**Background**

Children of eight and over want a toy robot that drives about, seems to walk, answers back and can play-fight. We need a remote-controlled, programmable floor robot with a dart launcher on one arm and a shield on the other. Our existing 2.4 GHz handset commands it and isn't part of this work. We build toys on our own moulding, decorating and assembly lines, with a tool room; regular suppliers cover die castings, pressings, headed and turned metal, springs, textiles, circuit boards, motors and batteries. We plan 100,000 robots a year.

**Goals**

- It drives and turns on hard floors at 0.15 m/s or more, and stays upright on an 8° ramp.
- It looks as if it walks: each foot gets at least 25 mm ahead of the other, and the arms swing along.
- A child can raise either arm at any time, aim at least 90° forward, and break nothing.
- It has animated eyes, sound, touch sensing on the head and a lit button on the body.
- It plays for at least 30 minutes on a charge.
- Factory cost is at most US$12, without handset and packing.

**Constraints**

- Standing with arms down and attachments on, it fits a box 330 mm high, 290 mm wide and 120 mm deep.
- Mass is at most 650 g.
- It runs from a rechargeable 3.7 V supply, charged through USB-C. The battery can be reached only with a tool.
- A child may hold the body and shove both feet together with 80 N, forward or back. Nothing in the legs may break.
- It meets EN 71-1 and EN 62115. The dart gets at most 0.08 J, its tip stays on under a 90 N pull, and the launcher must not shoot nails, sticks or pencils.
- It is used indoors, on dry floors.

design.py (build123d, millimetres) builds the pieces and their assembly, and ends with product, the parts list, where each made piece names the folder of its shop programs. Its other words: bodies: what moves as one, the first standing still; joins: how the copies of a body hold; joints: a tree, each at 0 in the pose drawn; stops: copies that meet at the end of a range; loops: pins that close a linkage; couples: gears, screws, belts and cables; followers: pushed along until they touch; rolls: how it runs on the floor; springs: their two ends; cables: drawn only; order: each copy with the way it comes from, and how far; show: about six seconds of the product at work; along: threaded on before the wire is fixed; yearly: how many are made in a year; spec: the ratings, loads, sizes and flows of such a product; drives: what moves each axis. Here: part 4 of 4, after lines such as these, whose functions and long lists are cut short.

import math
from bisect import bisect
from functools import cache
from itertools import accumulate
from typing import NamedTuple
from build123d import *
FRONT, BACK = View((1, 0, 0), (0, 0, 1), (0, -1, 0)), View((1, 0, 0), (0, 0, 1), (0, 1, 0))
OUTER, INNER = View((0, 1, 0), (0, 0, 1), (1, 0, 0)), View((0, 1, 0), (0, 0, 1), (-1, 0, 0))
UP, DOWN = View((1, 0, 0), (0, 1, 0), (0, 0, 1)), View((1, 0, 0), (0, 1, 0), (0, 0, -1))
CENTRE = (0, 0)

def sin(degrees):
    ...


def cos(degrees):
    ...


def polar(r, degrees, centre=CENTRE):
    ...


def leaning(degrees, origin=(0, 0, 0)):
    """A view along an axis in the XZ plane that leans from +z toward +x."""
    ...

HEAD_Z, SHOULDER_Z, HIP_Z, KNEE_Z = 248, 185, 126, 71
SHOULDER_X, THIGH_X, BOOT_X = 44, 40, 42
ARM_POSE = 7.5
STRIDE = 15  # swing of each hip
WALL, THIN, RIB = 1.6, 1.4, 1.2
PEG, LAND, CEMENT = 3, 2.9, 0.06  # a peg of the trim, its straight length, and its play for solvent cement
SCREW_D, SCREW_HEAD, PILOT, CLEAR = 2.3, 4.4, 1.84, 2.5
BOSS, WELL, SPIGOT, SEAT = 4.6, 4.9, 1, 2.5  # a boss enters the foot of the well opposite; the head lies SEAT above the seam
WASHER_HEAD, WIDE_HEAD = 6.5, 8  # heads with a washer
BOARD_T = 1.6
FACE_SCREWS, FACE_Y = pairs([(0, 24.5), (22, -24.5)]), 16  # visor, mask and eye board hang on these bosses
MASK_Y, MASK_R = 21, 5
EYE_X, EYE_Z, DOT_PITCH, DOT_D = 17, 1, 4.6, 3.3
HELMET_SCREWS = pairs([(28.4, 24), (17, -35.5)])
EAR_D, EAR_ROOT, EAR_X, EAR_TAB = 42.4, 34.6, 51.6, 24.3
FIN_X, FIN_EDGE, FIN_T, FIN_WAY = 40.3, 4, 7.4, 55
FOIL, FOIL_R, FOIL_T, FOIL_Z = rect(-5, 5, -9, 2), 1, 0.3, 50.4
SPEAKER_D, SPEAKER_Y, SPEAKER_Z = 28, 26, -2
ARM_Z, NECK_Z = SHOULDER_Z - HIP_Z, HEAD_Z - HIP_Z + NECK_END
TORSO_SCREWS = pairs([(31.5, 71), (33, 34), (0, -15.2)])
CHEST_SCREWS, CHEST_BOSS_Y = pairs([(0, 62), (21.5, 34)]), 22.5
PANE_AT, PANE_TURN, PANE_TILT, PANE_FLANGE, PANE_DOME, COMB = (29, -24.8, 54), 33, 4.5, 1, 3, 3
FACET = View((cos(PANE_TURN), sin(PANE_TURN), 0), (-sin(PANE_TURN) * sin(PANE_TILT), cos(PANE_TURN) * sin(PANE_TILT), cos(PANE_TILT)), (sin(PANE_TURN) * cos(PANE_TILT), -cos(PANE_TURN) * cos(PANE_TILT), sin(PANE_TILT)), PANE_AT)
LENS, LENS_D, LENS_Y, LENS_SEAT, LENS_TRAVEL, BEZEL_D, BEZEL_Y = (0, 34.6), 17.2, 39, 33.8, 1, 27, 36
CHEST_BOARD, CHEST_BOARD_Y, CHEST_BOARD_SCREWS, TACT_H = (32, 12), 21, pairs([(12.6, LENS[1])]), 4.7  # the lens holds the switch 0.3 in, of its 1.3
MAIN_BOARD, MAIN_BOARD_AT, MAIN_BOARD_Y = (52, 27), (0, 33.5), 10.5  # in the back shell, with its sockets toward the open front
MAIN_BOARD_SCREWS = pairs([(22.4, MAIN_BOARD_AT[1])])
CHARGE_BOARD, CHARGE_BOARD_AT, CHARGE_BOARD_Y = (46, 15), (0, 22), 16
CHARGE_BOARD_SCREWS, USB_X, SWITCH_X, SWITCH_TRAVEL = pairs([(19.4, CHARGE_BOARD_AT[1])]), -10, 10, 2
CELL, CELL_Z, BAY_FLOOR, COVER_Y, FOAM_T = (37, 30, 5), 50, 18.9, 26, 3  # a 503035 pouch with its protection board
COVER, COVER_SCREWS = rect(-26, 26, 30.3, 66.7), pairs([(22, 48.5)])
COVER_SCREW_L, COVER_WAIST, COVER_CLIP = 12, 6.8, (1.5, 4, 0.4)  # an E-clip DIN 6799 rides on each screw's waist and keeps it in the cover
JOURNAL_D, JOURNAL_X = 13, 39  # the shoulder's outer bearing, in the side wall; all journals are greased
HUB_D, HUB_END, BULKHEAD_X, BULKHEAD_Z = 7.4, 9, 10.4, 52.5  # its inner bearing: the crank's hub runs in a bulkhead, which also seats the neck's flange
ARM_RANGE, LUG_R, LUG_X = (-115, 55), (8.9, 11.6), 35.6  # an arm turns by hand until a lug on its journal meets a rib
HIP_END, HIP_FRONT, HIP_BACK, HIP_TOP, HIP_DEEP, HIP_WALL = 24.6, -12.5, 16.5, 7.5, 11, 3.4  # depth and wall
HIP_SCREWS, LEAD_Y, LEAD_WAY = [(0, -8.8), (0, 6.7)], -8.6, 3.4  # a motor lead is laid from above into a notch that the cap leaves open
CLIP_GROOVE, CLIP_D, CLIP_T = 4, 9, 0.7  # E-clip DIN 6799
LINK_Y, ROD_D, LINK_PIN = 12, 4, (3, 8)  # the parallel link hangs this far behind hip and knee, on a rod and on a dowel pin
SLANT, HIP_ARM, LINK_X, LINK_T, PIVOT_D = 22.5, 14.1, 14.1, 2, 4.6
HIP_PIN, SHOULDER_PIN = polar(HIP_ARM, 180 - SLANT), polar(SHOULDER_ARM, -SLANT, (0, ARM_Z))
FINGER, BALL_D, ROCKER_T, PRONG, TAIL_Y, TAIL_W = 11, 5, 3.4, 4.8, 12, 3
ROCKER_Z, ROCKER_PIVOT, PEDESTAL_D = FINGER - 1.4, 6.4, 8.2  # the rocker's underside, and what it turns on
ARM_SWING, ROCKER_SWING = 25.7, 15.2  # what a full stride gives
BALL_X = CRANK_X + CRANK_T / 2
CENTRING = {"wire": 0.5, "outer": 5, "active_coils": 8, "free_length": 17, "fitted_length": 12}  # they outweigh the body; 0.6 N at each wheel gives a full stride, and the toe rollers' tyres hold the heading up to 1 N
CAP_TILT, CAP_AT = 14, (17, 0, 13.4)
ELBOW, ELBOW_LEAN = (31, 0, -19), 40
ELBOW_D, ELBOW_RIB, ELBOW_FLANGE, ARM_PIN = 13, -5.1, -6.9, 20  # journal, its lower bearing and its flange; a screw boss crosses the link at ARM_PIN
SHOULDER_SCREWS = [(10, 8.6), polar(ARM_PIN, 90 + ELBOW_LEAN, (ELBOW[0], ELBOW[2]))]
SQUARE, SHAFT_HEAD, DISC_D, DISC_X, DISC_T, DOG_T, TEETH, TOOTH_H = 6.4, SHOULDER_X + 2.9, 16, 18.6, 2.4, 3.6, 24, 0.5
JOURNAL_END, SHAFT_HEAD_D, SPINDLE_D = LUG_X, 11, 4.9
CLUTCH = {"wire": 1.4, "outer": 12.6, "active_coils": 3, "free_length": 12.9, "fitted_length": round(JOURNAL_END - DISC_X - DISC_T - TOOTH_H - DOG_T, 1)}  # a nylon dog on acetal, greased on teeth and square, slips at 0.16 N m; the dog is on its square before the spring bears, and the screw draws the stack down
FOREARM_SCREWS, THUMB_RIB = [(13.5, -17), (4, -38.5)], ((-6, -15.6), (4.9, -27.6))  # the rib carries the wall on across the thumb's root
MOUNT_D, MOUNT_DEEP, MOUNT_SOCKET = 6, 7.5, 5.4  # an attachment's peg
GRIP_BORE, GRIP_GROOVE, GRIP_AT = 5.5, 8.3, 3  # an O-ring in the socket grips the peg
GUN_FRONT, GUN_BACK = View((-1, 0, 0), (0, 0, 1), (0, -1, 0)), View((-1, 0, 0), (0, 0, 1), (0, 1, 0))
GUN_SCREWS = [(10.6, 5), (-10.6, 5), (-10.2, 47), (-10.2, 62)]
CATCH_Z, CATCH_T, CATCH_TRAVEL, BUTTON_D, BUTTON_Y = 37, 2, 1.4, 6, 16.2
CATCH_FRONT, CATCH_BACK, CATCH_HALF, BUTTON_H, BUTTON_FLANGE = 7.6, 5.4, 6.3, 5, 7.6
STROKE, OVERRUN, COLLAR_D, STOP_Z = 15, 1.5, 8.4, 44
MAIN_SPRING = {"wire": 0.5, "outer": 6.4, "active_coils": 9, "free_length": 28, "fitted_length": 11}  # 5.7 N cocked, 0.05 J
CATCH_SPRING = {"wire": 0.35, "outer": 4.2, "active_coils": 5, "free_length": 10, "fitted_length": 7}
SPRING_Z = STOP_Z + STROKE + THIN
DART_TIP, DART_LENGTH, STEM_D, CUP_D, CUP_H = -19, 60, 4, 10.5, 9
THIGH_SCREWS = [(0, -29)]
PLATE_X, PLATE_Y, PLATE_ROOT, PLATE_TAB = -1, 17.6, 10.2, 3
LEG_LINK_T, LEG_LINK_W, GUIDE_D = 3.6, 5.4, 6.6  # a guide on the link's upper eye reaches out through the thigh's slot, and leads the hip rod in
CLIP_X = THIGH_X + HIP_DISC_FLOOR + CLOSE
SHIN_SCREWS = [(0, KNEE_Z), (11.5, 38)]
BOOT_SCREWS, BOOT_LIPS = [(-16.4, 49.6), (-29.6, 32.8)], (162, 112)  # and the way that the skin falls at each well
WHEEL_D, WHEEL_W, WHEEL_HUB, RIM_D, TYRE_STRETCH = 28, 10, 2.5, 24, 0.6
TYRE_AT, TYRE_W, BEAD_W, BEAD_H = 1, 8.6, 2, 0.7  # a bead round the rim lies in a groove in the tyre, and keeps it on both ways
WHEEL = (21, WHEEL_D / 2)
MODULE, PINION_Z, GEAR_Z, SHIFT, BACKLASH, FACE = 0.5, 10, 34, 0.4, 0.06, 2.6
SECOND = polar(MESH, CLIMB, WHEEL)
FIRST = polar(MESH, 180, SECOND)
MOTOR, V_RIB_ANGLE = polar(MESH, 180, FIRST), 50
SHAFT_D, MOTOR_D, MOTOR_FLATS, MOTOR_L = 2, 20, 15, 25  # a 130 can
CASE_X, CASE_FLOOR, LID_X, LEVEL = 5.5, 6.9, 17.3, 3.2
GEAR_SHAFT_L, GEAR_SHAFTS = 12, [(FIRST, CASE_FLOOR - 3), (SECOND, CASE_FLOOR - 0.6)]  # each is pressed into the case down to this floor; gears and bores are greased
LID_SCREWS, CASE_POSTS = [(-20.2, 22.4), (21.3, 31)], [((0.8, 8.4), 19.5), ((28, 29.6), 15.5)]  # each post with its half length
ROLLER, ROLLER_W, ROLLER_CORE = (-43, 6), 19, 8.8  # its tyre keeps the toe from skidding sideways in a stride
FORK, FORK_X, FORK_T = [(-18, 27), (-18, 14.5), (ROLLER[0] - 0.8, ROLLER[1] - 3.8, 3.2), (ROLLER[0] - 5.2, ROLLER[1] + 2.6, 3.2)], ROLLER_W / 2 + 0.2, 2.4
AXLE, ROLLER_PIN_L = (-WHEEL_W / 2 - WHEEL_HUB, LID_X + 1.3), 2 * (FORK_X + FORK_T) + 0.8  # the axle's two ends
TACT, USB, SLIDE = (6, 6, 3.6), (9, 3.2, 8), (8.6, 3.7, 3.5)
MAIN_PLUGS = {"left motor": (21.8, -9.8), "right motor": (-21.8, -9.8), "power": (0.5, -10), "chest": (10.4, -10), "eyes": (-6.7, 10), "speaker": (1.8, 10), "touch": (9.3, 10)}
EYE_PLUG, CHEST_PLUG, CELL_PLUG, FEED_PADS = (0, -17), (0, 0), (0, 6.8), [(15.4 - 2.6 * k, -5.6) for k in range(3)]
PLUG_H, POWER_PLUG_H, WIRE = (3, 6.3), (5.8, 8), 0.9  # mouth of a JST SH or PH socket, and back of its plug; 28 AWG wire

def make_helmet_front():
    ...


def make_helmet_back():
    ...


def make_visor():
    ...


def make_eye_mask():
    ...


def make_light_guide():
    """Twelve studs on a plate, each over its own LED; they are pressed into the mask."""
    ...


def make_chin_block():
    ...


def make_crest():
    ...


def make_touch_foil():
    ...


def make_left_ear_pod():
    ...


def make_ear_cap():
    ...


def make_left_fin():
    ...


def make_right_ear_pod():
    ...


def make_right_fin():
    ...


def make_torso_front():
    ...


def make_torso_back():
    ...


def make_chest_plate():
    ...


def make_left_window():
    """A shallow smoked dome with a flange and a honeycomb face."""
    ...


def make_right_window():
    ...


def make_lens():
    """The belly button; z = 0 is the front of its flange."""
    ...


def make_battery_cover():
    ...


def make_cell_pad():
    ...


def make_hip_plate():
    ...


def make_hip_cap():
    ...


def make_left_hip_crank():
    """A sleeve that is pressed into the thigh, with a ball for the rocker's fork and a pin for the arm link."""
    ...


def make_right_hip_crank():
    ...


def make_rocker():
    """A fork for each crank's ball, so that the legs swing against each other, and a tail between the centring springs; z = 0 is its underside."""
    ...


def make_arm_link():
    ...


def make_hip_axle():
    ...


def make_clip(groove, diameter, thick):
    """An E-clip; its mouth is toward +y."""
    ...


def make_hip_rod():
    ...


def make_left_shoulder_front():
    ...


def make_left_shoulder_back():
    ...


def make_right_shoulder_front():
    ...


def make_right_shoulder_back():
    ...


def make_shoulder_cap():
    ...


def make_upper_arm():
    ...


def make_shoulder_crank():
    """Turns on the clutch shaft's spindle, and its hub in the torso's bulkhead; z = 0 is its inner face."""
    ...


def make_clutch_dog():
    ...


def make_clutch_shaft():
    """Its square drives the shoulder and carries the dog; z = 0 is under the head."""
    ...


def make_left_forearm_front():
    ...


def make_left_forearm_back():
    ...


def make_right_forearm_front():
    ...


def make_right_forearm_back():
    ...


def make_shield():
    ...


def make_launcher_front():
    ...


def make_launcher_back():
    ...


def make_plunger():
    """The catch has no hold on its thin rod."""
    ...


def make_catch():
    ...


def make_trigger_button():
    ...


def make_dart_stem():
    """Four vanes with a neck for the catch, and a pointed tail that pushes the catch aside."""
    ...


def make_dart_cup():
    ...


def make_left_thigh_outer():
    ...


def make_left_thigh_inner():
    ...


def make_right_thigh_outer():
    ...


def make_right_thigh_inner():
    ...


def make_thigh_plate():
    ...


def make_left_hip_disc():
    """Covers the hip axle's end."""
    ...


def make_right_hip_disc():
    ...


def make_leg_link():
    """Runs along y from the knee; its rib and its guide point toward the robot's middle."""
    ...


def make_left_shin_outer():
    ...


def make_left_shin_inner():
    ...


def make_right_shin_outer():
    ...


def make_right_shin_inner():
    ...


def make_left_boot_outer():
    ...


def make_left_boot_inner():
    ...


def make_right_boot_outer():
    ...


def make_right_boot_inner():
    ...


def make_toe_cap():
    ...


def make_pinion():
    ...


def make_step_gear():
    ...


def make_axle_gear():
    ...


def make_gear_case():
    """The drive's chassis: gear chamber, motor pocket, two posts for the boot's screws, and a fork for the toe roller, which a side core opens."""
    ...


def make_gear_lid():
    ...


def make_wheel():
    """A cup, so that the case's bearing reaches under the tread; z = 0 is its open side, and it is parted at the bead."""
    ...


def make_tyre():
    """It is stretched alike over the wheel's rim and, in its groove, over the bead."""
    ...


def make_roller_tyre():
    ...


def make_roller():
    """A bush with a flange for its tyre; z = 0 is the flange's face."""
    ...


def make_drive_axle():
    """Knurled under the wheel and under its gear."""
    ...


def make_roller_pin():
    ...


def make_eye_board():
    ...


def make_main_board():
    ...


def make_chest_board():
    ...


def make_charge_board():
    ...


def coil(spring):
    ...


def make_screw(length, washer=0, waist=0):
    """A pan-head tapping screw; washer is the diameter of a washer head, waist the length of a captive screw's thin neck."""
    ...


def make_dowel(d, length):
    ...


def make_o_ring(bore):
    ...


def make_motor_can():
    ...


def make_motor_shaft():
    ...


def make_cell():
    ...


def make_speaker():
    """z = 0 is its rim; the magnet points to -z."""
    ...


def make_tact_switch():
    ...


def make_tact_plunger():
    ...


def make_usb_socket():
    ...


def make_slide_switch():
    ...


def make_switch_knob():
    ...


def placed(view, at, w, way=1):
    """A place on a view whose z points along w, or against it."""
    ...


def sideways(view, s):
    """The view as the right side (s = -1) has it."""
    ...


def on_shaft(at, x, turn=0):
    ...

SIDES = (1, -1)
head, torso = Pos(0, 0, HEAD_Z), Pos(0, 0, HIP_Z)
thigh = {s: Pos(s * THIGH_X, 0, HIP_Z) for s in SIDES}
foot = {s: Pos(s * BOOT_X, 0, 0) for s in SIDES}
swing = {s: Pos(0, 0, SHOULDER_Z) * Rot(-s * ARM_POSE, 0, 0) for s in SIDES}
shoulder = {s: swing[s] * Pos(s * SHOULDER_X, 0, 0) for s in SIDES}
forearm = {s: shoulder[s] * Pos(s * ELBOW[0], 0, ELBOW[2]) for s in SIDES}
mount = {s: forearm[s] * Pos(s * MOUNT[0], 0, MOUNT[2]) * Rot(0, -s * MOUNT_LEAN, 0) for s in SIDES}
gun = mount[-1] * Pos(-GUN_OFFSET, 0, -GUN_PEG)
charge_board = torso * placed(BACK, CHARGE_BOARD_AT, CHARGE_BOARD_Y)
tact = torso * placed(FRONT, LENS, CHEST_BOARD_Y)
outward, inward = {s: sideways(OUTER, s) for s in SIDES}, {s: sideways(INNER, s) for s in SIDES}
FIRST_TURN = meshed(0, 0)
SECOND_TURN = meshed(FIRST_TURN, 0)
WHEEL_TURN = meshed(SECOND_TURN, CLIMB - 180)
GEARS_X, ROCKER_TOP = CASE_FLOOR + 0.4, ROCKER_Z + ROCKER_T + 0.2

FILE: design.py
if __name__ == "__main__":
    screw, short_screw, long_screw, washer_screw = make_screw(8), make_screw(6.5), make_screw(10), make_screw(5, WASHER_HEAD)
    assembly = Compound(children=[
        torso * make_torso_front(),  # Torso front-1
        torso * make_torso_back(),  # Torso back-1
        *[torso * placed(BACK, p, SEAT) * screw for p in TORSO_SCREWS],  # Torso screw
        torso * make_chest_plate(),  # Chest plate-1
        *[torso * placed(FRONT, p, CHEST_BOSS_Y - WALL, -1) * short_screw for p in CHEST_SCREWS],  # Chest screw
        torso * placed(FACET, CENTRE, -WALL - PANE_FLANGE - 0.1) * make_left_window(),  # Left window-1
        torso * Plane(sideways(FACET, -1)(0, 0, -WALL - PANE_FLANGE - 0.1), -Vector(sideways(FACET, -1).u), sideways(FACET, -1).w).location * make_right_window(),  # Right window-1
        torso * placed(FRONT, LENS, LENS_SEAT) * make_lens(),  # Lens-1
        tact * Pos(0, 0, -BOARD_T) * make_chest_board(),  # Chest board-1
        tact * make_tact_switch(),  # Tact switch-1
        tact * make_tact_plunger(),  # Tact plunger-1
        torso * placed(BACK, MAIN_BOARD_AT, MAIN_BOARD_Y, -1) * make_main_board(),  # Main board-1
        charge_board * Rot(0, 0, 180) * Pos(0, 0, -BOARD_T) * make_charge_board(),  # Charge board-1
        charge_board * Pos(USB_X, 0, 0) * make_usb_socket(),  # USB socket-1
        charge_board * Pos(SWITCH_X, 0, 0) * make_slide_switch(),  # Slide switch-1
        charge_board * Pos(SWITCH_X + SWITCH_TRAVEL / 2, 0, 0) * make_switch_knob(),  # Switch knob-1
        *[torso * placed(view, p, y - BOARD_T, -1) * short_screw for view, spots, y in ((FRONT, CHEST_BOARD_SCREWS, CHEST_BOARD_Y), (BACK, MAIN_BOARD_SCREWS, MAIN_BOARD_Y), (BACK, CHARGE_BOARD_SCREWS, CHARGE_BOARD_Y)) for p in spots],  # Board screw
        torso * placed(BACK, (0, CELL_Z), BAY_FLOOR) * make_cell(),  # Cell-1
        torso * placed(BACK, (0, CELL_Z), COVER_Y, -1) * make_cell_pad(),  # Cell pad-1
        torso * make_battery_cover(),  # Battery cover-1
        *[torso * placed(BACK, p, COVER_Y + WALL) * make_screw(COVER_SCREW_L, 0, COVER_WAIST) for p in COVER_SCREWS],  # Cover screw
        *[torso * Pos(x, COVER_Y, z) * Rot(90, 0, 0) * make_clip(*COVER_CLIP) for x, z in COVER_SCREWS],  # Cover clip
        head * make_helmet_front(),  # Helmet front-1
        head * make_helmet_back(),  # Helmet back-1
        *[head * placed(BACK, p, SEAT) * screw for p in HELMET_SCREWS],  # Helmet screw
        head * make_visor(),  # Visor-1
        head * make_eye_mask(),  # Eye mask-1
        *[head * placed(FRONT, (s * EYE_X, EYE_Z), MASK_Y - THIN) * make_light_guide() for s in SIDES],  # Light guide
        head * placed(FRONT, CENTRE, FACE_Y - 2 * THIN - BOARD_T) * make_eye_board(),  # Eye board-1
        *[head * placed(FRONT, p, FACE_Y - 2 * THIN - BOARD_T, -1) * long_screw for p in FACE_SCREWS],  # Face screw
        head * make_chin_block(),  # Chin block-1
        head * make_crest(),  # Crest-1
        head * Pos(0, (FOIL[0][1] + FOIL[2][1]) / 2, FOIL_Z - FOIL_T) * make_touch_foil(),  # Touch foil-1
        head * make_left_ear_pod(),  # Left ear pod-1
        head * make_right_ear_pod(),  # Right ear pod-1
        head * make_left_fin(),  # Left fin-1
        head * make_right_fin(),  # Right fin-1
        *[head * placed(outward[s], CENTRE, EAR_X) * make_ear_cap() for s in SIDES],  # Ear cap
        head * placed(BACK, (0, SPEAKER_Z), SPEAKER_Y) * make_speaker(),  # Speaker-1
        torso * make_hip_plate(),  # Hip plate-1
        torso * make_hip_cap(),  # Hip cap-1
        *[torso * placed(UP, p, WALL) * screw for p in HIP_SCREWS],  # Hip plate screw
        torso * placed(OUTER, (LINK_Y, 0), 0) * make_hip_rod(),  # Hip rod-1
        torso * placed(OUTER, CENTRE, 0) * make_hip_axle(),  # Hip axle-1
        torso * make_left_hip_crank(),  # Left hip crank-1
        torso * make_right_hip_crank(),  # Right hip crank-1
        torso * Pos(0, 0, ROCKER_Z) * make_rocker(),  # Rocker-1
        *[torso * placed(outward[s], (TAIL_Y, FINGER), TAIL_W / 2) * coil(CENTRING) for s in SIDES],  # Centring spring
        *[torso * on_shaft(HIP_PIN, s * (LINK_X + LINK_T / 2) - LINK_T / 2, -SLANT) * make_arm_link() for s in SIDES],  # Arm link
        *[torso * placed(outward[s], HIP_PIN, LINK_X + LINK_T + 0.2) * washer_screw for s in SIDES],  # Hip pin screw
        *[torso * placed(outward[s], SHOULDER_PIN, LINK_X - 0.2, -1) * washer_screw for s in SIDES],  # Shoulder pin screw
        torso * placed(UP, CENTRE, ROCKER_TOP) * make_screw(6.5, WIDE_HEAD),  # Rocker screw-1
        *[torso * placed(outward[s], (0, ARM_Z), DISC_X) * Rot(0, 0, -s * SLANT) * make_shoulder_crank() for s in SIDES],  # Shoulder crank
        *[swing[s] * placed(outward[s], CENTRE, DISC_X + DISC_T + TOOTH_H + DOG_T, -1) * make_clutch_dog() for s in SIDES],  # Clutch dog
        *[swing[s] * placed(outward[s], CENTRE, JOURNAL_END, -1) * coil(CLUTCH) for s in SIDES],  # Clutch spring
        *[swing[s] * placed(outward[s], CENTRE, SHAFT_HEAD, -1) * make_clutch_shaft() for s in SIDES],  # Clutch shaft
        *[swing[s] * placed(outward[s], CENTRE, HUB_END - 0.1, -1) * make_screw(6.5, WASHER_HEAD) for s in SIDES],  # Clutch screw
        shoulder[1] * make_left_shoulder_front(),  # Left shoulder front-1
        shoulder[1] * make_left_shoulder_back(),  # Left shoulder back-1
        shoulder[-1] * make_right_shoulder_front(),  # Right shoulder front-1
        shoulder[-1] * make_right_shoulder_back(),  # Right shoulder back-1
        *[shoulder[s] * placed(sideways(BACK, s), p, SEAT) * screw for s in SIDES for p in SHOULDER_SCREWS],  # Shoulder screw
        *[shoulder[s] * placed(sideways(leaning(CAP_TILT, CAP_AT), s), CENTRE, 0) * make_shoulder_cap() for s in SIDES],  # Shoulder cap
        *[forearm[s] * Rot(0, -s * ELBOW_LEAN, 0) * make_upper_arm() for s in SIDES],  # Upper arm
        *[forearm[s] * Rot(0, -s * ELBOW_LEAN, 0) * Pos(0, 0, (ELBOW_RIB - THIN / 2 + ELBOW_FLANGE) / 2) * make_o_ring(ELBOW_D) for s in SIDES],  # Elbow ring
        *[mount[s] * placed(outward[s], CENTRE, -GRIP_AT) * make_o_ring(GRIP_BORE) for s in SIDES],  # Grip ring
        forearm[1] * make_left_forearm_front(),  # Left forearm front-1
        forearm[1] * make_left_forearm_back(),  # Left forearm back-1
        forearm[-1] * make_right_forearm_front(),  # Right forearm front-1
        forearm[-1] * make_right_forearm_back(),  # Right forearm back-1
        *[forearm[s] * placed(sideways(BACK, s), p, SEAT) * screw for s in SIDES for p in FOREARM_SCREWS],  # Forearm screw
        mount[1] * placed(OUTER, CENTRE, 0) * make_shield(),  # Shield-1
        gun * make_launcher_front(),  # Launcher front-1
        gun * make_launcher_back(),  # Launcher back-1
        *[gun * placed(GUN_BACK, p, SEAT) * screw for p in GUN_SCREWS],  # Launcher screw
        gun * make_plunger(),  # Plunger-1
        gun * Pos(0, 0, SPRING_Z) * coil(MAIN_SPRING),  # Main spring-1
        gun * Pos(0, 0, CATCH_Z) * make_catch(),  # Catch-1
        gun * placed(BACK, (0, CATCH_Z), CATCH_BACK) * coil(CATCH_SPRING),  # Catch spring-1
        gun * placed(FRONT, (0, CATCH_Z), BUTTON_Y) * make_trigger_button(),  # Trigger button-1
        gun * Pos(0, 0, DART_TIP) * make_dart_stem(),  # Dart stem-1
        gun * Pos(0, 0, DART_TIP) * make_dart_cup(),  # Dart cup-1
        thigh[1] * make_left_thigh_outer(),  # Left thigh outer-1
        thigh[1] * make_left_thigh_inner(),  # Left thigh inner-1
        thigh[-1] * make_right_thigh_outer(),  # Right thigh outer-1
        thigh[-1] * make_right_thigh_inner(),  # Right thigh inner-1
        *[thigh[s] * placed(inward[s], THIGH_SCREWS[0], SEAT) * screw for s in SIDES],  # Thigh screw
        *[torso * on_shaft(CENTRE, s * (CLIP_X + CLIP_T / 2) - CLIP_T / 2) * make_clip(CLIP_GROOVE, CLIP_D, CLIP_T) for s in SIDES],  # Hip clip
        *[thigh[s] * Pos(s * PLATE_X, 0, 0) * make_thigh_plate() for s in SIDES],  # Thigh plate
        thigh[1] * make_left_hip_disc(),  # Left hip disc-1
        thigh[-1] * make_right_hip_disc(),  # Right hip disc-1
        *[foot[s] * Plane((s * LEG_LINK_T / 2, LINK_Y, KNEE_Z), (0, -s, 0), (-s, 0, 0)).location * make_leg_link() for s in SIDES],  # Leg link
        *[foot[s] * on_shaft((LINK_Y, KNEE_Z), -LINK_PIN[1] / 2) * make_dowel(*LINK_PIN) for s in SIDES],  # Link pin
        foot[1] * make_left_shin_outer(),  # Left shin outer-1
        foot[1] * make_left_shin_inner(),  # Left shin inner-1
        foot[-1] * make_right_shin_outer(),  # Right shin outer-1
        foot[-1] * make_right_shin_inner(),  # Right shin inner-1
        *[foot[s] * placed(inward[s], p, SEAT) * screw for s in SIDES for p in SHIN_SCREWS],  # Shin screw
        foot[1] * make_left_boot_outer(),  # Left boot outer-1
        foot[1] * make_left_boot_inner(),  # Left boot inner-1
        foot[-1] * make_right_boot_outer(),  # Right boot outer-1
        foot[-1] * make_right_boot_inner(),  # Right boot inner-1
        *[foot[s] * placed(inward[s], p, SEAT) * screw for s in SIDES for p in BOOT_SCREWS],  # Boot screw
        *[foot[s] * placed(view[s], p, half + SEAT - SPIGOT) * screw for s in SIDES for view, posts in ((inward, CASE_POSTS), (outward, CASE_POSTS[1:])) for p, half in posts],  # Case screw
        *[foot[s] * make_toe_cap() for s in SIDES],  # Toe cap
        *[foot[s] * make_gear_case() for s in SIDES],  # Gear case
        *[foot[s] * make_gear_lid() for s in SIDES],  # Gear lid
        *[foot[s] * on_shaft(p, LID_X + RIB) * short_screw for s in SIDES for p in LID_SCREWS],  # Lid screw
        *[foot[s] * on_shaft(MOTOR, CASE_X) * make_motor_can() for s in SIDES],  # Motor can
        *[foot[s] * on_shaft(MOTOR, CASE_X) * make_motor_shaft() for s in SIDES],  # Motor shaft
        *[foot[s] * on_shaft(MOTOR, GEARS_X) * make_pinion() for s in SIDES],  # Pinion
        *[foot[s] * on_shaft(p, GEARS_X + k * LEVEL, turn) * make_step_gear() for s in SIDES for k, (p, turn) in enumerate(((FIRST, FIRST_TURN), (SECOND, SECOND_TURN)))],  # Step gear
        *[foot[s] * on_shaft(p, floor) * make_dowel(SHAFT_D, GEAR_SHAFT_L) for s in SIDES for p, floor in GEAR_SHAFTS],  # Gear shaft
        *[foot[s] * placed(OUTER, WHEEL, GEARS_X + 2 * LEVEL + FACE, -1) * Rot(0, 0, -WHEEL_TURN) * make_axle_gear() for s in SIDES],  # Axle gear
        *[foot[s] * on_shaft(WHEEL, AXLE[0]) * make_drive_axle() for s in SIDES],  # Drive axle
        *[foot[s] * placed(INNER, WHEEL, -WHEEL_W / 2) * make_wheel() for s in SIDES],  # Wheel
        *[foot[s] * placed(INNER, WHEEL, TYRE_AT - WHEEL_W / 2) * make_tyre() for s in SIDES],  # Tyre
        *[foot[s] * on_shaft(ROLLER, -ROLLER_W / 2) * make_roller() for s in SIDES],  # Roller
        *[foot[s] * on_shaft(ROLLER, 1 - ROLLER_W / 2) * make_roller_tyre() for s in SIDES],  # Roller tyre
        *[foot[s] * on_shaft(ROLLER, -FORK_X - FORK_T) * make_roller_pin() for s in SIDES],  # Roller pin
    ])


WHITE, NAVY, BLACK, NATURAL = "#f4f3f5 plastic", "#1d2377 plastic", "black plastic", "#eeeadd plastic"
ACETAL, MOTOR_130 = "acetal (POM)", "brushed DC motor 130, 3.7 V 0.5 A stalled, 7100 rpm, with knurled shaft and 100 nF capacitor"


def made(material, finish, *names, **words):
    return {name: {"folder": name.lower().replace(" ", "_"), "material": material, "finish": finish, **words} for name in names}


def handed(*names):
    return [f"{side} {name}" for side in ("Left", "Right") for name in names]


def bought(what, *names, **words):
    return {name: {"bought": what, **words} for name in names}


def tapping(what, start, length, *names):
    """A screw that cuts its own thread, from start under its head to its tip."""
    return bought(what, *names, material="steel", finish="zinc steel", grams=0.45, threads=[{"male": True, "d": SCREW_D, "pitch": -1, "from": [0, 0, -start], "to": [0, 0, -length]}])


PIECES = {
    **made("ABS", WHITE, "Torso front", "Torso back", "Battery cover", "Helmet front", "Helmet back", *handed("ear pod", "shoulder front", "shoulder back", "forearm front", "forearm back", "thigh outer", "thigh inner", "boot outer", "boot inner")),
    **made("ABS", NAVY, "Chest plate", "Crest", "Ear cap", "Shoulder cap", "Shield", "Launcher front", "Launcher back", "Trigger button", "Thigh plate", "Toe cap", *handed("fin", "hip disc")),
    **made("ABS", BLACK, "Eye mask", "Chin block", "Hip plate", "Hip cap", "Upper arm", "Gear case", "Gear lid", *handed("shin outer", "shin inner")),
    **made("PC", "#101014 clear", "Visor"),
    **made("PC", "#8a6848 plastic", *handed("window")),
    **made("PC", "#30c090 plastic", "Lens"),
    **made("acrylic", "#28c8ff plastic", "Light guide"),
    **made(ACETAL, NATURAL, "Rocker", "Arm link", "Shoulder crank", "Clutch shaft", "Plunger", "Catch", "Pinion", "Axle gear", *handed("hip crank")),
    **made(ACETAL, BLACK, "Leg link", "Wheel", "Roller"),
    **made("PA6", NATURAL, "Step gear", "Clutch dog"),
    **made("PP", "#f09818 plastic", "Dart stem"),
    **made("TPE", "#e8303c rubber", "Dart cup"),
    **made("TPE", "black rubber", "Tyre", "Roller tyre"),
    **made("foam", "black foam", "Cell pad"),
    **made("copper", "copper", "Touch foil"),
    **made("cold-heading steel C10C", "nickel", "Drive axle", "Roller pin"),
    **made("bolt steel 23MnB4", "zinc steel", "Hip axle"),
    **made("spring steel", "steel", "Hip rod", "Centring spring", "Clutch spring", "Main spring", "Catch spring"),
    **made("FR4", "green", "Main board", "Chest board", "Charge board"),
    **made("FR4", "black", "Eye board"),
    **bought("TAPPING 2.3x8", "Torso screw", "Helmet screw", "Hip plate screw", "Shoulder screw", "Forearm screw", "Launcher screw", "Thigh screw", "Shin screw", "Boot screw", "Case screw"),
    **bought("TAPPING 2.3x6.5", "Chest screw", "Board screw", "Lid screw"),
    **bought("TAPPING 2.3x10", "Face screw"),
    **tapping("washer-head tapping screw 2.3x5", 0, 5, "Hip pin screw", "Shoulder pin screw"),
    **tapping("washer-head tapping screw 2.3x6.5", 0, 6.5, "Clutch screw"),
    **tapping("washer-head tapping screw 2.3x6.5, head 8", 0, 6.5, "Rocker screw"),
    **tapping("captive tapping screw 2.3x12, blunt, with a waist of 1.5x6.8", COVER_WAIST, COVER_SCREW_L, "Cover screw"),
    **bought("DIN6799 4", "Hip clip"),
    **bought("DIN6799 1.5", "Cover clip"),
    **bought("ISO2338 3x8", "Link pin"),
    **bought("ISO2338 2x12", "Gear shaft"),
    **bought("ORING 13x1.5", "Elbow ring"),
    **bought("ORING 5.5x1.5", "Grip ring"),
    **bought(MOTOR_130, "Motor can", material="steel", finish="zinc steel", grams=16),
    **bought(MOTOR_130, "Motor shaft", material="steel", finish="steel", grams=0.9),
    **bought("lithium polymer cell 503035, 3.7 V 500 mAh, 3 C, with protection board and thermistor", "Cell", finish="#2858b8 plastic", grams=11),
    **bought("speaker 28 mm, 8 ohm 2 W", "Speaker", material="steel", finish="dark grey plastic", grams=6),
    **bought("tact switch 6x6x5 with rubber dome, 1.3 mm travel, 12 V 50 mA", "Tact switch", "Tact plunger", finish=BLACK, grams=0.15),
    **bought("USB-C socket, upright, 5 V 3 A", "USB socket", finish="steel", grams=0.8),
    **bought("slide switch SS12D00G6, 30 V 0.3 A", "Slide switch", finish="steel", grams=0.3),
    **bought("slide switch SS12D00G6, 30 V 0.3 A", "Switch knob", finish=BLACK, grams=0.05),
}

HAND, COPY = {1: "left", -1: "right"}, {1: 1, -1: 2}
X, Y, Z = (1, 0, 0), (0, 1, 0), (0, 0, 1)


def spot(place, *at):
    return [round(v, 3) for v in (place * Pos(*at)).position]


def heading(place, *way):
    return [round(a - b, 5) for a, b in zip((place * Pos(*way)).position, place.position)]


def own(s, *names):
    """That side's mirrored mouldings."""
    return [f"{HAND[s].title()} {name}-1" for name in names]


def share(s, *names, each=1):
    """That side's copies of pieces that both sides use."""
    return [f"{name}-{(COPY[s] - 1) * each + k + 1}" for name in names for k in range(each)]


def numbered(name, count):
    return [f"{name}-{k + 1}" for k in range(count)]


def single(*names):
    return [f"{name}-1" for name in names]


def joint(name, kind, on, moves, at, axis, span=None, **words):
    return {"name": name, "type": kind, "on": on, "moves": moves, "at": list(at), "axis": list(axis), **({"range": list(span)} if span else {}), **words}


def put(copies, way=None, travel=0, place=Pos()):
    return {"put": copies, **({"from": heading(place, *way), "travel": travel} if way else {})}


def group(name, *steps):
    return {"group": name, "steps": list(steps)}


# By hand, the left forearm turns all round, the right one until the launcher meets the body, and the shield until it meets the forearm
ELBOW_RANGE, SHIELD_RANGE = {1: None, -1: (-151, 139)}, (-25, 25)
BODIES, JOINTS, LOOPS, STOPS, COUPLES, FOLLOWERS, SPRINGS, JOINS, ORDER = {"torso": []}, [], [], [], [], [], [], [], []
BODIES["rocker"] = single("Rocker")
JOINTS.append(joint("rocker", "hinge", "torso", "rocker", (0, 0, HIP_Z + FINGER), Z, (-ROCKER_SWING, ROCKER_SWING)))

# Legs. Each boot pulls its own leg; a parallel link keeps the sole level, and the rocker sends the other leg the other way.
for s in SIDES:
    h, out, back = HAND[s], (s, 0, 0), (-s, 0, 0)
    first_gear, second_gear = share(s, "Step gear", each=2)
    BODIES |= {
        f"{h} thigh": own(s, "thigh outer", "thigh inner", "hip disc", "hip crank") + share(s, "Thigh screw", "Thigh plate", "Hip pin screw"),
        f"{h} leg link": share(s, "Leg link"),
        f"{h} boot": own(s, "shin outer", "shin inner", "boot outer", "boot inner") + share(s, "Toe cap", "Gear case", "Gear lid", "Motor can", "Roller pin", "Link pin") + share(s, "Shin screw", "Boot screw", "Lid screw", "Gear shaft", each=2) + share(s, "Case screw", each=3),
        f"{h} wheel": share(s, "Drive axle", "Axle gear", "Wheel", "Tyre"),
        f"{h} second gear": [second_gear],
        f"{h} first gear": [first_gear],
        f"{h} rotor": share(s, "Motor shaft", "Pinion"),
        f"{h} roller": share(s, "Roller", "Roller tyre"),
    }
    JOINTS += [
        joint(f"{h} hip", "hinge", "torso", f"{h} thigh", (s * HIP_END, 0, HIP_Z), X, (-STRIDE, STRIDE), holds_by="load"),  # the two wheels' difference in travel swings it against the rocker's centring springs
        joint(f"{h} knee", "hinge", f"{h} thigh", f"{h} boot", (s * BOOT_X, 0, KNEE_Z), X, (-STRIDE, STRIDE)),
        joint(f"{h} leg link", "hinge", "torso", f"{h} leg link", (s * BOOT_X, LINK_Y, HIP_Z), X, (-STRIDE, STRIDE)),
        *(joint(f"{h} {name}", "hinge", f"{h} boot", f"{h} {name}", spot(foot[s], x, *at), X) for name, x, at in (("wheel", CASE_X, WHEEL), ("second gear", GEARS_X + LEVEL, SECOND), ("first gear", GEARS_X, FIRST), ("rotor", CASE_X, MOTOR), ("roller", 0, ROLLER))),
    ]
    LOOPS += [
        {"between": [f"{h} leg link", f"{h} boot"], "at": [s * BOOT_X, LINK_Y, KNEE_Z], "axis": X},
        {"between": ["rocker", f"{h} thigh"], "type": "slot", "at": [s * BALL_X, 0, HIP_Z + FINGER], "axis": (s * BALL_X, 0, FINGER), "along": (s * FINGER, 0, -BALL_X)},
    ]
    STOPS += [{"joint": f"{h} hip", "at": end, "between": own(s, "thigh inner") + share(s, "Leg link")} for end in (-STRIDE, STRIDE)]
    COUPLES += [{"follows": f"{h} {fast}", "drive": f"{h} {slow}", "ratio": -GEAR_Z / PINION_Z, "between": pair} for fast, slow, pair in (("second gear", "wheel", [second_gear, *share(s, "Axle gear")]), ("first gear", "second gear", [first_gear, second_gear]), ("rotor", "first gear", [*share(s, "Pinion"), first_gear]))]
    SPRINGS.append({"copy": share(s, "Centring spring")[0], "from": ["torso", spot(torso, s * (TAIL_W / 2 + CENTRING["fitted_length"]), TAIL_Y, FINGER)], "to": ["rocker", spot(torso, s * TAIL_W / 2, TAIL_Y, FINGER)]})
    JOINS += [[*share(s, a, b), "press"] for a, b in (("Pinion", "Motor shaft"), ("Axle gear", "Drive axle"), ("Wheel", "Drive axle"), ("Tyre", "Wheel"), ("Roller tyre", "Roller"), ("Roller pin", "Gear case"))]
    JOINS += [[shaft, *share(s, "Gear case"), "press"] for shaft in share(s, "Gear shaft", each=2)] + [[*own(s, "hip crank", "thigh inner"), "press"], [*own(s, "hip disc", "thigh outer"), "snap"]]
    ORDER += [
        group(f"{h} motor", put(share(s, "Motor can", "Motor shaft")), put(share(s, "Pinion"), X, 10)),
        group(f"{h} axle", put(share(s, "Drive axle")), put(share(s, "Axle gear"), X, 8)),
        group(f"{h} tyre and wheel", put(share(s, "Wheel")), put(share(s, "Tyre"), (-1, 0, 0), 15)),
        group(f"{h} tyre and roller", put(share(s, "Roller")), put(share(s, "Roller tyre"), X, 22)),
        group(f"{h} drive", put(share(s, "Gear case")), put([f"@{h} motor"], X, 45), put(share(s, "Gear shaft", each=2), X, 20), put([first_gear], X, 20), put([second_gear], X, 20), put([f"@{h} axle"], X, 35),
              put(share(s, "Gear lid"), X, 20), put(share(s, "Lid screw", each=2), X, 12), put([f"@{h} tyre and wheel"], (-1, 0, 0), 30), put([f"@{h} tyre and roller"], (0, -1, 0), 20), put(share(s, "Roller pin"), (-1, 0, 0), 30)),
        group(f"{h} leg", put(own(s, "boot inner")), put(own(s, "shin inner"), out, 40), put([f"@{h} drive", *share(s, "Toe cap")], out, 40), put(own(s, "thigh inner"), out, 40), put(share(s, "Link pin"), out, 10), put(share(s, "Leg link"), out, 25), put(share(s, "Thigh plate"), out, 20),
              put(own(s, "thigh outer"), out, 25), put(own(s, "shin outer"), out, 35), put(own(s, "boot outer"), out, 40),
              put(share(s, "Thigh screw") + share(s, "Shin screw", "Boot screw", each=2) + share(s, "Case screw", each=3)[:2], back, 35), put(share(s, "Case screw", each=3)[2:], out, 20)),
    ]

# Arms. A link from the hip crank rocks the shoulder's crank, which takes the arm along through a slip clutch.
for s in SIDES:
    h, out, back = HAND[s], (s, 0, 0), (-s, 0, 0)
    BODIES |= {
        f"{h} arm link": share(s, "Arm link"),
        f"{h} shoulder crank": share(s, "Shoulder crank", "Shoulder pin screw"),
        f"{h} shoulder": own(s, "shoulder front", "shoulder back") + share(s, "Shoulder cap", "Upper arm", "Elbow ring", "Clutch shaft", "Clutch screw", "Clutch spring") + share(s, "Shoulder screw", each=2),
        f"{h} dog": share(s, "Clutch dog"),
        f"{h} forearm": own(s, "forearm front", "forearm back") + share(s, "Grip ring") + share(s, "Forearm screw", each=2),
    }
    JOINTS += [
        joint(f"{h} arm link", "hinge", f"{h} thigh", f"{h} arm link", spot(torso, s * (LINK_X + LINK_T / 2), *HIP_PIN), X, (-STRIDE - 2, STRIDE + 2)),
        joint(f"{h} shoulder", "hinge", "torso", f"{h} shoulder crank", (s * JOURNAL_X, 0, SHOULDER_Z), X, (-ARM_SWING, ARM_SWING)),
        joint(f"{h} clutch", "hinge", f"{h} shoulder crank", f"{h} shoulder", (s * (DISC_X + DISC_T / 2), 0, SHOULDER_Z), X, [end + s * ARM_POSE for end in ARM_RANGE], holds_by=share(s, "Clutch dog", "Shoulder crank")),
        joint(f"{h} dog", "slide", f"{h} shoulder", f"{h} dog", (s * (DISC_X + DISC_T + TOOTH_H), 0, SHOULDER_Z), out, (0, TOOTH_H)),
        joint(f"{h} elbow", "hinge", f"{h} shoulder", f"{h} forearm", spot(forearm[s], 0, 0, 0), heading(forearm[s], -s * sin(ELBOW_LEAN), 0, cos(ELBOW_LEAN)), ELBOW_RANGE[s], holds_by=own(s, "forearm front") + share(s, "Elbow ring")),
    ]
    LOOPS.append({"between": [f"{h} arm link", f"{h} shoulder crank"], "at": spot(torso, s * (LINK_X + LINK_T / 2), *SHOULDER_PIN), "axis": X})
    STOPS += [{"joint": f"{h} clutch", "at": end + s * ARM_POSE, "between": [*own(s, half), "Torso front-1"]} for end, half in zip(ARM_RANGE, ("shoulder back", "shoulder front"))]
    FOLLOWERS.append({"joint": f"{h} dog", "between": share(s, "Clutch dog", "Shoulder crank"), "toward": -1})
    SPRINGS.append({"copy": share(s, "Clutch spring")[0], "from": [f"{h} shoulder", [s * JOURNAL_END, 0, SHOULDER_Z]], "to": [f"{h} dog", [s * (JOURNAL_END - CLUTCH["fitted_length"]), 0, SHOULDER_Z]]})
    JOINS += [[*own(s, "fin", "ear pod"), "glue"], [*share(s, "Ear cap"), *own(s, "ear pod"), "glue"], [*share(s, "Light guide"), "Eye mask-1", "press"]]
    ORDER += [
        group(f"{h} arm", put(own(s, "shoulder front")), put(share(s, "Upper arm", "Clutch shaft", "Shoulder cap"), Y, 35, swing[s]), put(own(s, "shoulder back"), Y, 25, swing[s]), put(share(s, "Shoulder screw", each=2), Y, 30, swing[s]),
              put(share(s, "Clutch spring"), back, 30), put(share(s, "Clutch dog"), back, 20), put(share(s, "Shoulder crank"), back, 15), put(share(s, "Clutch screw"), back, 12), put(share(s, "Arm link"), back, 12), put(share(s, "Shoulder pin screw"), back, 12)),
        group(f"{h} ear", put(own(s, "ear pod")), {"put": own(s, "fin"), "path": [[-s * (LAND + 0.3), 0, 0], [0, *polar(20, FIN_WAY)]]}, put(share(s, "Ear cap"), out, 8)),
    ]

# Shield, launcher and the two controls
BODIES |= {
    "shield": single("Shield"),
    "launcher": single("Launcher front", "Launcher back", "Main spring", "Catch spring") + numbered("Launcher screw", len(GUN_SCREWS)),
    "trigger": single("Catch", "Trigger button"),
    "plunger": single("Plunger"),
    "dart": single("Dart stem", "Dart cup"),
    "belly button": single("Lens"),
    "belly switch": single("Tact plunger"),
    "power switch": single("Switch knob"),
}
JOINTS += [
    joint("shield", "turn-slide", "left forearm", "shield", spot(mount[1], 0, 0, 0), heading(mount[1], *X), range={"slide": [0, MOUNT_DEEP + 1], "turn": SHIELD_RANGE}, comes_out=True, holds_by=["Shield-1", *share(1, "Grip ring")]),
    joint("launcher", "turn-slide", "right forearm", "launcher", spot(mount[-1], 0, 0, 0), heading(mount[-1], -1, 0, 0), range={"slide": [0, MOUNT_DEEP + 1], "turn": [-180, 180]}, comes_out=True, holds_by=["Launcher front-1", *share(-1, "Grip ring")]),
    joint("trigger", "slide", "launcher", "trigger", spot(gun, 0, 0, CATCH_Z), heading(gun, *Y), (0, CATCH_TRAVEL)),
    joint("plunger", "slide", "launcher", "plunger", spot(gun, 0, 0, STOP_Z), heading(gun, 0, 0, -1), (0, STROKE)),
    joint("dart", "slide", "launcher", "dart", spot(gun, 0, 0, CATCH_Z), heading(gun, 0, 0, -1), (0, DART_LENGTH), after={"trigger": CATCH_TRAVEL}, comes_out=True, holds_by=single("Dart stem", "Catch")),
    joint("belly button", "slide", "torso", "belly button", spot(torso, 0, -LENS_SEAT, LENS[1]), Y, (0, LENS_TRAVEL)),
    joint("belly switch", "slide", "torso", "belly switch", spot(tact, 0, 0, TACT[2]), Y, (0, LENS_TRAVEL)),
    joint("power switch", "slide", "torso", "power switch", spot(charge_board, SWITCH_X, 0, SLIDE[2]), (-1, 0, 0), (0, SWITCH_TRAVEL), holds_by=single("Switch knob", "Slide switch")),
]
# The dome inside the tact switch, which isn't drawn, returns both its plunger and the lens
FOLLOWERS += [{"joint": "plunger", "between": single("Plunger", "Dart stem"), "toward": 1}, {"joint": "belly switch", "between": single("Tact plunger", "Lens"), "toward": -1}]
STOPS += [{"joint": "plunger", "at": STROKE, "between": single("Plunger", "Launcher back")}, {"joint": "trigger", "at": CATCH_TRAVEL, "between": single("Catch", "Launcher back")}]
SPRINGS += [
    {"copy": "Main spring-1", "from": ["launcher", spot(gun, 0, 0, SPRING_Z + MAIN_SPRING["fitted_length"])], "to": ["plunger", spot(gun, 0, 0, SPRING_Z)]},
    {"copy": "Catch spring-1", "from": ["launcher", spot(gun, 0, CATCH_BACK + CATCH_SPRING["fitted_length"], CATCH_Z)], "to": ["trigger", spot(gun, 0, CATCH_BACK, CATCH_Z)]},
]
JOINS += [[*single(a, b), how] for a, b, how in (
    ("Chin block", "Helmet front", "glue"), ("Trigger button", "Catch", "press"), ("Dart cup", "Dart stem", "overmould"),
    ("Speaker", "Helmet back", "glue"), ("Touch foil", "Crest", "glue"), ("Cell pad", "Battery cover", "glue"),
    ("Tact switch", "Chest board", "solder"), ("USB socket", "Charge board", "solder"), ("Slide switch", "Charge board", "solder"))]

FORE, DOWNWARD = (0, -1, 0), (0, 0, -1)
ORDER += [
    group("eyes", put(single("Eye mask")), put(numbered("Light guide", 2), Y, 12)),
    group("crest", put(single("Crest")), put(single("Touch foil"), DOWNWARD, 25)),
    group("back of the head", put(single("Helmet back")), put(single("Speaker"), FORE, 35)),
    group("head", put(single("Helmet front")), put(single("Chin block"), FORE, 15), put(single("Visor"), Y, 40), put(["@eyes"], Y, 30), put(single("Eye board"), Y, 20), put(numbered("Face screw", len(FACE_SCREWS)), Y, 25),
          put(["@left ear", "@right ear", "@crest"], Y, 35), put(["@back of the head"], Y, 40), put(numbered("Helmet screw", len(HELMET_SCREWS)), Y, 35)),
    group("button board", put(single("Chest board")), put(single("Tact switch", "Tact plunger"), FORE, 8)),
    group("chest", put(single("Chest plate")), put(single("Left window", "Right window", "Lens"), Y, 35), put(single("Torso front"), Y, 40), put(numbered("Chest screw", len(CHEST_SCREWS)), Y, 30),
          put(["@button board"], Y, 30), put(numbered("Board screw", 2), Y, 30)),
    group("charger", put(single("Charge board")), put(single("USB socket"), Y, 10), put(single("Slide switch", "Switch knob"), Y, 10)),
    group("back", put(single("Torso back")), put(["@charger"], FORE, 30), put(numbered("Board screw", 6)[4:], FORE, 30), put(single("Main board"), FORE, 25), put(numbered("Board screw", 4)[2:], FORE, 25)),
    group("cover", put(single("Battery cover")), put(numbered("Cover screw", len(COVER_SCREWS)), Y, 15), put(numbered("Cover clip", len(COVER_SCREWS)), DOWNWARD, 5), put(single("Cell pad"), FORE, 8)),
    group("sprung plunger", put(single("Plunger")), put(single("Main spring"), Z, 8, gun)),
    group("dart", put(single("Dart stem")), put(single("Dart cup"), DOWNWARD, 8, gun)),
    group("launcher", put(single("Launcher back")), put(single("Catch spring"), FORE, 20, gun), put(single("Catch"), FORE, 20, gun), put(single("Trigger button"), FORE, 10, gun), put(["@sprung plunger"], FORE, 25, gun),
          put(single("Launcher front"), FORE, 25, gun), put(numbered("Launcher screw", len(GUN_SCREWS)), Y, 25, gun)),
    group("cranks on their axle", put(single("Hip axle")), put(single("Left hip crank"), X, 42), put(single("Right hip crank"), (-1, 0, 0), 42)),
    put(single("Hip plate")), put(["@cranks on their axle", "Hip rod-1"], Z, 15), put(single("Hip cap"), Z, 25), put(numbered("Hip plate screw", len(HIP_SCREWS)), Z, 25),
    put(single("Rocker"), Z, 10), put(single("Rocker screw"), Z, 10), put(numbered("Centring spring", 2), Z, 10),
    # the legs go on before the torso is closed, so that their leads can be laid in the hip plate and plugged in
    *(step for s in SIDES for step in (put([f"@{HAND[s]} arm"], (s, 0, 0), 20), put(share(s, "Hip pin screw"), (s, 0, 0), 12), put([f"@{HAND[s]} leg"], (s, 0, 0), 30), {"put": share(s, "Hip clip"), "path": [[0, 0, -4.5], [s * 15, 0, 0]]}, put(own(s, "hip disc"), (s, 0, 0), 15))),
    put(["@back"], Y, 35), put(["@head"], FORE, 30), put(["@chest"], FORE, 40), put(numbered("Torso screw", len(TORSO_SCREWS)), Y, 35),
    put(single("Cell"), Y, 15), put(["@cover"], Y, 15),
    *(step for s in SIDES for step in (
        put(share(s, "Elbow ring"), (s * sin(ELBOW_LEAN), 0, -cos(ELBOW_LEAN)), 6, swing[s]), put(own(s, "forearm front"), FORE, 20, swing[s]), put(share(s, "Grip ring"), Y, 12, swing[s]), put(own(s, "forearm back"), Y, 20, swing[s]), put(share(s, "Forearm screw", each=2), Y, 25, swing[s]))),
    put(single("Shield"), X, 12, mount[1]), put(["@launcher"], (-1, 0, 0), 12, mount[-1]),
    {**put(["@dart"], DOWNWARD, 50, gun), "aside": {copy: heading(gun, 0, CATCH_TRAVEL, 0) for copy in BODIES["trigger"]}},
]


def harness(colours, *way):
    """Wires side by side. Each point of their way is (body, place, point, heading, step from one wire to the next)."""
    return [{"d": WIRE, "finish": f"{colour} plastic", "through": [[body, spot(place, *(Vector(at) + Vector(step) * (k - (len(colours) - 1) / 2))), heading(place, *Vector(ahead).normalized())] for body, place, at, ahead, step in way]}
            for k, colour in enumerate(colours)]


def in_torso(at, ahead, step=X):
    return "torso", torso, at, ahead, step


def in_head(at, ahead, step=X):
    return "torso", head, at, ahead, step


def from_main(plug, heights=PLUG_H, step=X):
    x, z = MAIN_PLUGS[plug]
    return [in_torso((x, MAIN_BOARD_Y - BOARD_T - high, MAIN_BOARD_AT[1] + z), FORE, step) for high in heights]


def motor_lead(s):
    h, y, rear, out = HAND[s], LEAD_Y - 0.2, CASE_X - MOTOR_L, (s, 0, 0)
    body = [in_torso((s * 21, -4, 22.5), (0, -1, -0.6)), in_torso((s * 19.8, y, 12), DOWNWARD, Y), in_torso((s * 18.9, y, 2.2), DOWNWARD, Y), in_torso((s * 22.4, y, -1.1), out, Y)]
    leg = [((s * -11, y, -1.1), out, Y), ((s * -6, -8, -8), DOWNWARD, out), ((0, -7.3, -30), DOWNWARD, out), ((0, -7.3, -55), DOWNWARD, out), ((0, -6, -63), (0, 0.1, -1), out)]
    boot = [((-4, -6.5, 47), (-0.4, -0.1, -1), Y), ((-10, MOTOR[0] - 1, 37.5), (-1, -0.3, -0.5), Y), ((rear + 1, MOTOR[0] - 2.5, 34.5), (-1, 0, -0.3), Y), ((rear - 3.4, MOTOR[0] - 2.4, 30.4), DOWNWARD, (0, 1.8, 0)), ((rear, MOTOR[0] - 1.6, MOTOR[1] + 6.4), X, (0, 3, 0))]
    return harness(("red", "black"), *from_main(f"{h} motor"), *body, *((f"{h} thigh", thigh[s], *point) for point in leg), *((f"{h} boot", foot[s], *point) for point in boot))


# Rails   VBUS  5 V 0.5 A from the USB-C socket, to the TP4056 charger (250 mA, with the cell's thermistor)
#         VBAT  3.7 V 1.5 A at peak from the protected cell, through a resettable fuse that holds 0.75 A and a MOSFET that the slide switch works, then the three-core feed to the main board
#         +3V0  3 V 0.25 A from the MCP1700, for controller, receiver and sound store
# Left and right motor, 0.5 A stalled: one bridge of four MOSFETs each, on VBAT, with a buffer that holds each leg either high or low; two-core leads through hip, thigh and knee.
#         The controller starts them gently, reads their shunts, and stops them after a second of stall
# Speaker, 8 ohm: one pulsed MOSFET on VBAT, two-core lead through the neck
# Eyes: two 74HC595 on VBAT, five-core lead through the neck. Touch foil: a controller input, one core through the neck
# Belly button, and its three LEDs from VBAT to controller pins: six-core lead, with a loop that lets the chest lie 50 aside. The slide switch cuts all drives.
# Every other lead is plugged into the main board while the chest is off
FIVE, WIDE = ("red", "black", "yellow", "green", "blue"), (2, 0, 0)
CELL_MOUTH = (CELL_PLUG[0], CHARGE_BOARD_Y + 3, CHARGE_BOARD_AT[1] + CELL_PLUG[1])
FEED_X, FEED_Z = FEED_PADS[1][0], CHARGE_BOARD_AT[1] + FEED_PADS[1][1]
CABLES = [
    *motor_lead(1), *motor_lead(-1),
    *harness(("red", "black", "white"), in_torso((15.5, BAY_FLOOR + 2.5, CELL_Z - CELL[1] / 2), (-0.3, 0, -1), Y), in_torso((12, BAY_FLOOR + 2.5, 32.4), (-1, 0, 0), Y), in_torso((4.4, BAY_FLOOR + 1.5, 34.2), (-1, -0.2, 0), (1.2, 1, 0)),
             in_torso(Vector(CELL_MOUTH) + Vector(0, 0, 1.5), DOWNWARD, WIDE), in_torso(CELL_MOUTH, DOWNWARD, WIDE)),
    *harness(("red", "black", "white"), *from_main("power", POWER_PLUG_H, WIDE), in_torso((2, -2.6, 20.6), (0.4, 0, -1), (1.6, 0, 0)), in_torso((6, 2, 17.4), (0.6, 1, 0), (1.6, 0, 0)),
             in_torso((FEED_X, CHARGE_BOARD_Y - BOARD_T, FEED_Z), Y, (FEED_PADS[0][0] - FEED_X, 0, 0))),
    *harness((*FIVE, "white"), *from_main("chest"), in_torso((8.5, -4, 29), (-0.2, -0.2, 1)), in_torso((6.5, -6, 46), Z), in_torso((5.5, -10, 50), FORE), in_torso((4.5, -14, 46), DOWNWARD), in_torso((2, -9.6, 38), (-0.2, 0, -1)),
             *(in_torso((CHEST_PLUG[0], BOARD_T - CHEST_BOARD_Y + high, LENS[1] + CHEST_PLUG[1]), FORE) for high in PLUG_H[::-1])),
    *harness(FIVE, *from_main("eyes"), in_torso((-4.5, -1.5, 49), (0.3, -0.2, 1)), in_torso((-2, -3, 67), Z), in_head((0.3, -1.6, EYE_PLUG[1] - 3.8), Z),
             *(in_head((EYE_PLUG[0], 2 * THIN + BOARD_T - FACE_Y + high, EYE_PLUG[1]), FORE) for high in PLUG_H[::-1])),
    *harness(("red", "black"), *from_main("speaker"), in_torso((1, 0.6, 49), Z), in_torso((0, 4, 66), Z), in_head((0, 5, -36), (0, 0.2, 1)),
             in_head((0, SPEAKER_Y - 2.3, SPEAKER_Z - 10), Y, (5, 0, 0))),
    *harness(("white",), *from_main("touch"), in_torso((5.6, 0.5, 49), (-0.3, 0, 1)), in_torso((4, 0, 64), Z), in_head((3.8, 0.5, -10), Z), in_head((0, -3.5, FOIL_Z - FOIL_T), Z)),
]

product = {
    "name": "Remote-control toy robot with dart launcher and shield",
    "yearly": 100000,
    "pieces": PIECES,
    "bodies": BODIES,
    "joins": JOINS,
    "joints": JOINTS,
    "stops": STOPS,
    "loops": LOOPS,
    "couples": COUPLES,
    "followers": FOLLOWERS,
    "springs": SPRINGS,
    # 2.2 N mm stalled and 7100 rpm free, through 39.3 : 1 at 72 %
    "drives": [{"joint": f"{HAND[s]} wheel", "by": share(s, "Motor can", "Motor shaft"), "rated": 0.02, "peak": 0.06, "speed": 1080} for s in SIDES],
    "rolls": {"along": FORE, "wheels": [[f"{HAND[s]} {name}", *share(s, piece)] for s in SIDES for name, piece in (("wheel", "Tyre"), ("roller", "Roller tyre"))]},
    "cables": CABLES,
    "order": ORDER,
    "show": [
        {"light": True, "seconds": 0.5},
        {"move": {"left hip": STRIDE, "roll": 25}, "seconds": 0.6},
        {"move": {"left hip": -STRIDE, "roll": 75}, "seconds": 0.9},
        {"move": {"left hip": STRIDE, "roll": 125}, "seconds": 0.9},
        {"move": {"left hip": 0, "roll": 150}, "seconds": 0.6},
        {"move": {"right clutch": -90, "right elbow": 10, "left elbow": -30, "roll": 60}, "seconds": 1.3},
        {"move": {"trigger": CATCH_TRAVEL}, "seconds": 0.3},
        {"move": {"dart": DART_LENGTH}, "seconds": 0.7},
    ],
    "spec": {"size": [258, None, 300], "grams": 540, "volts": 3.7},
}
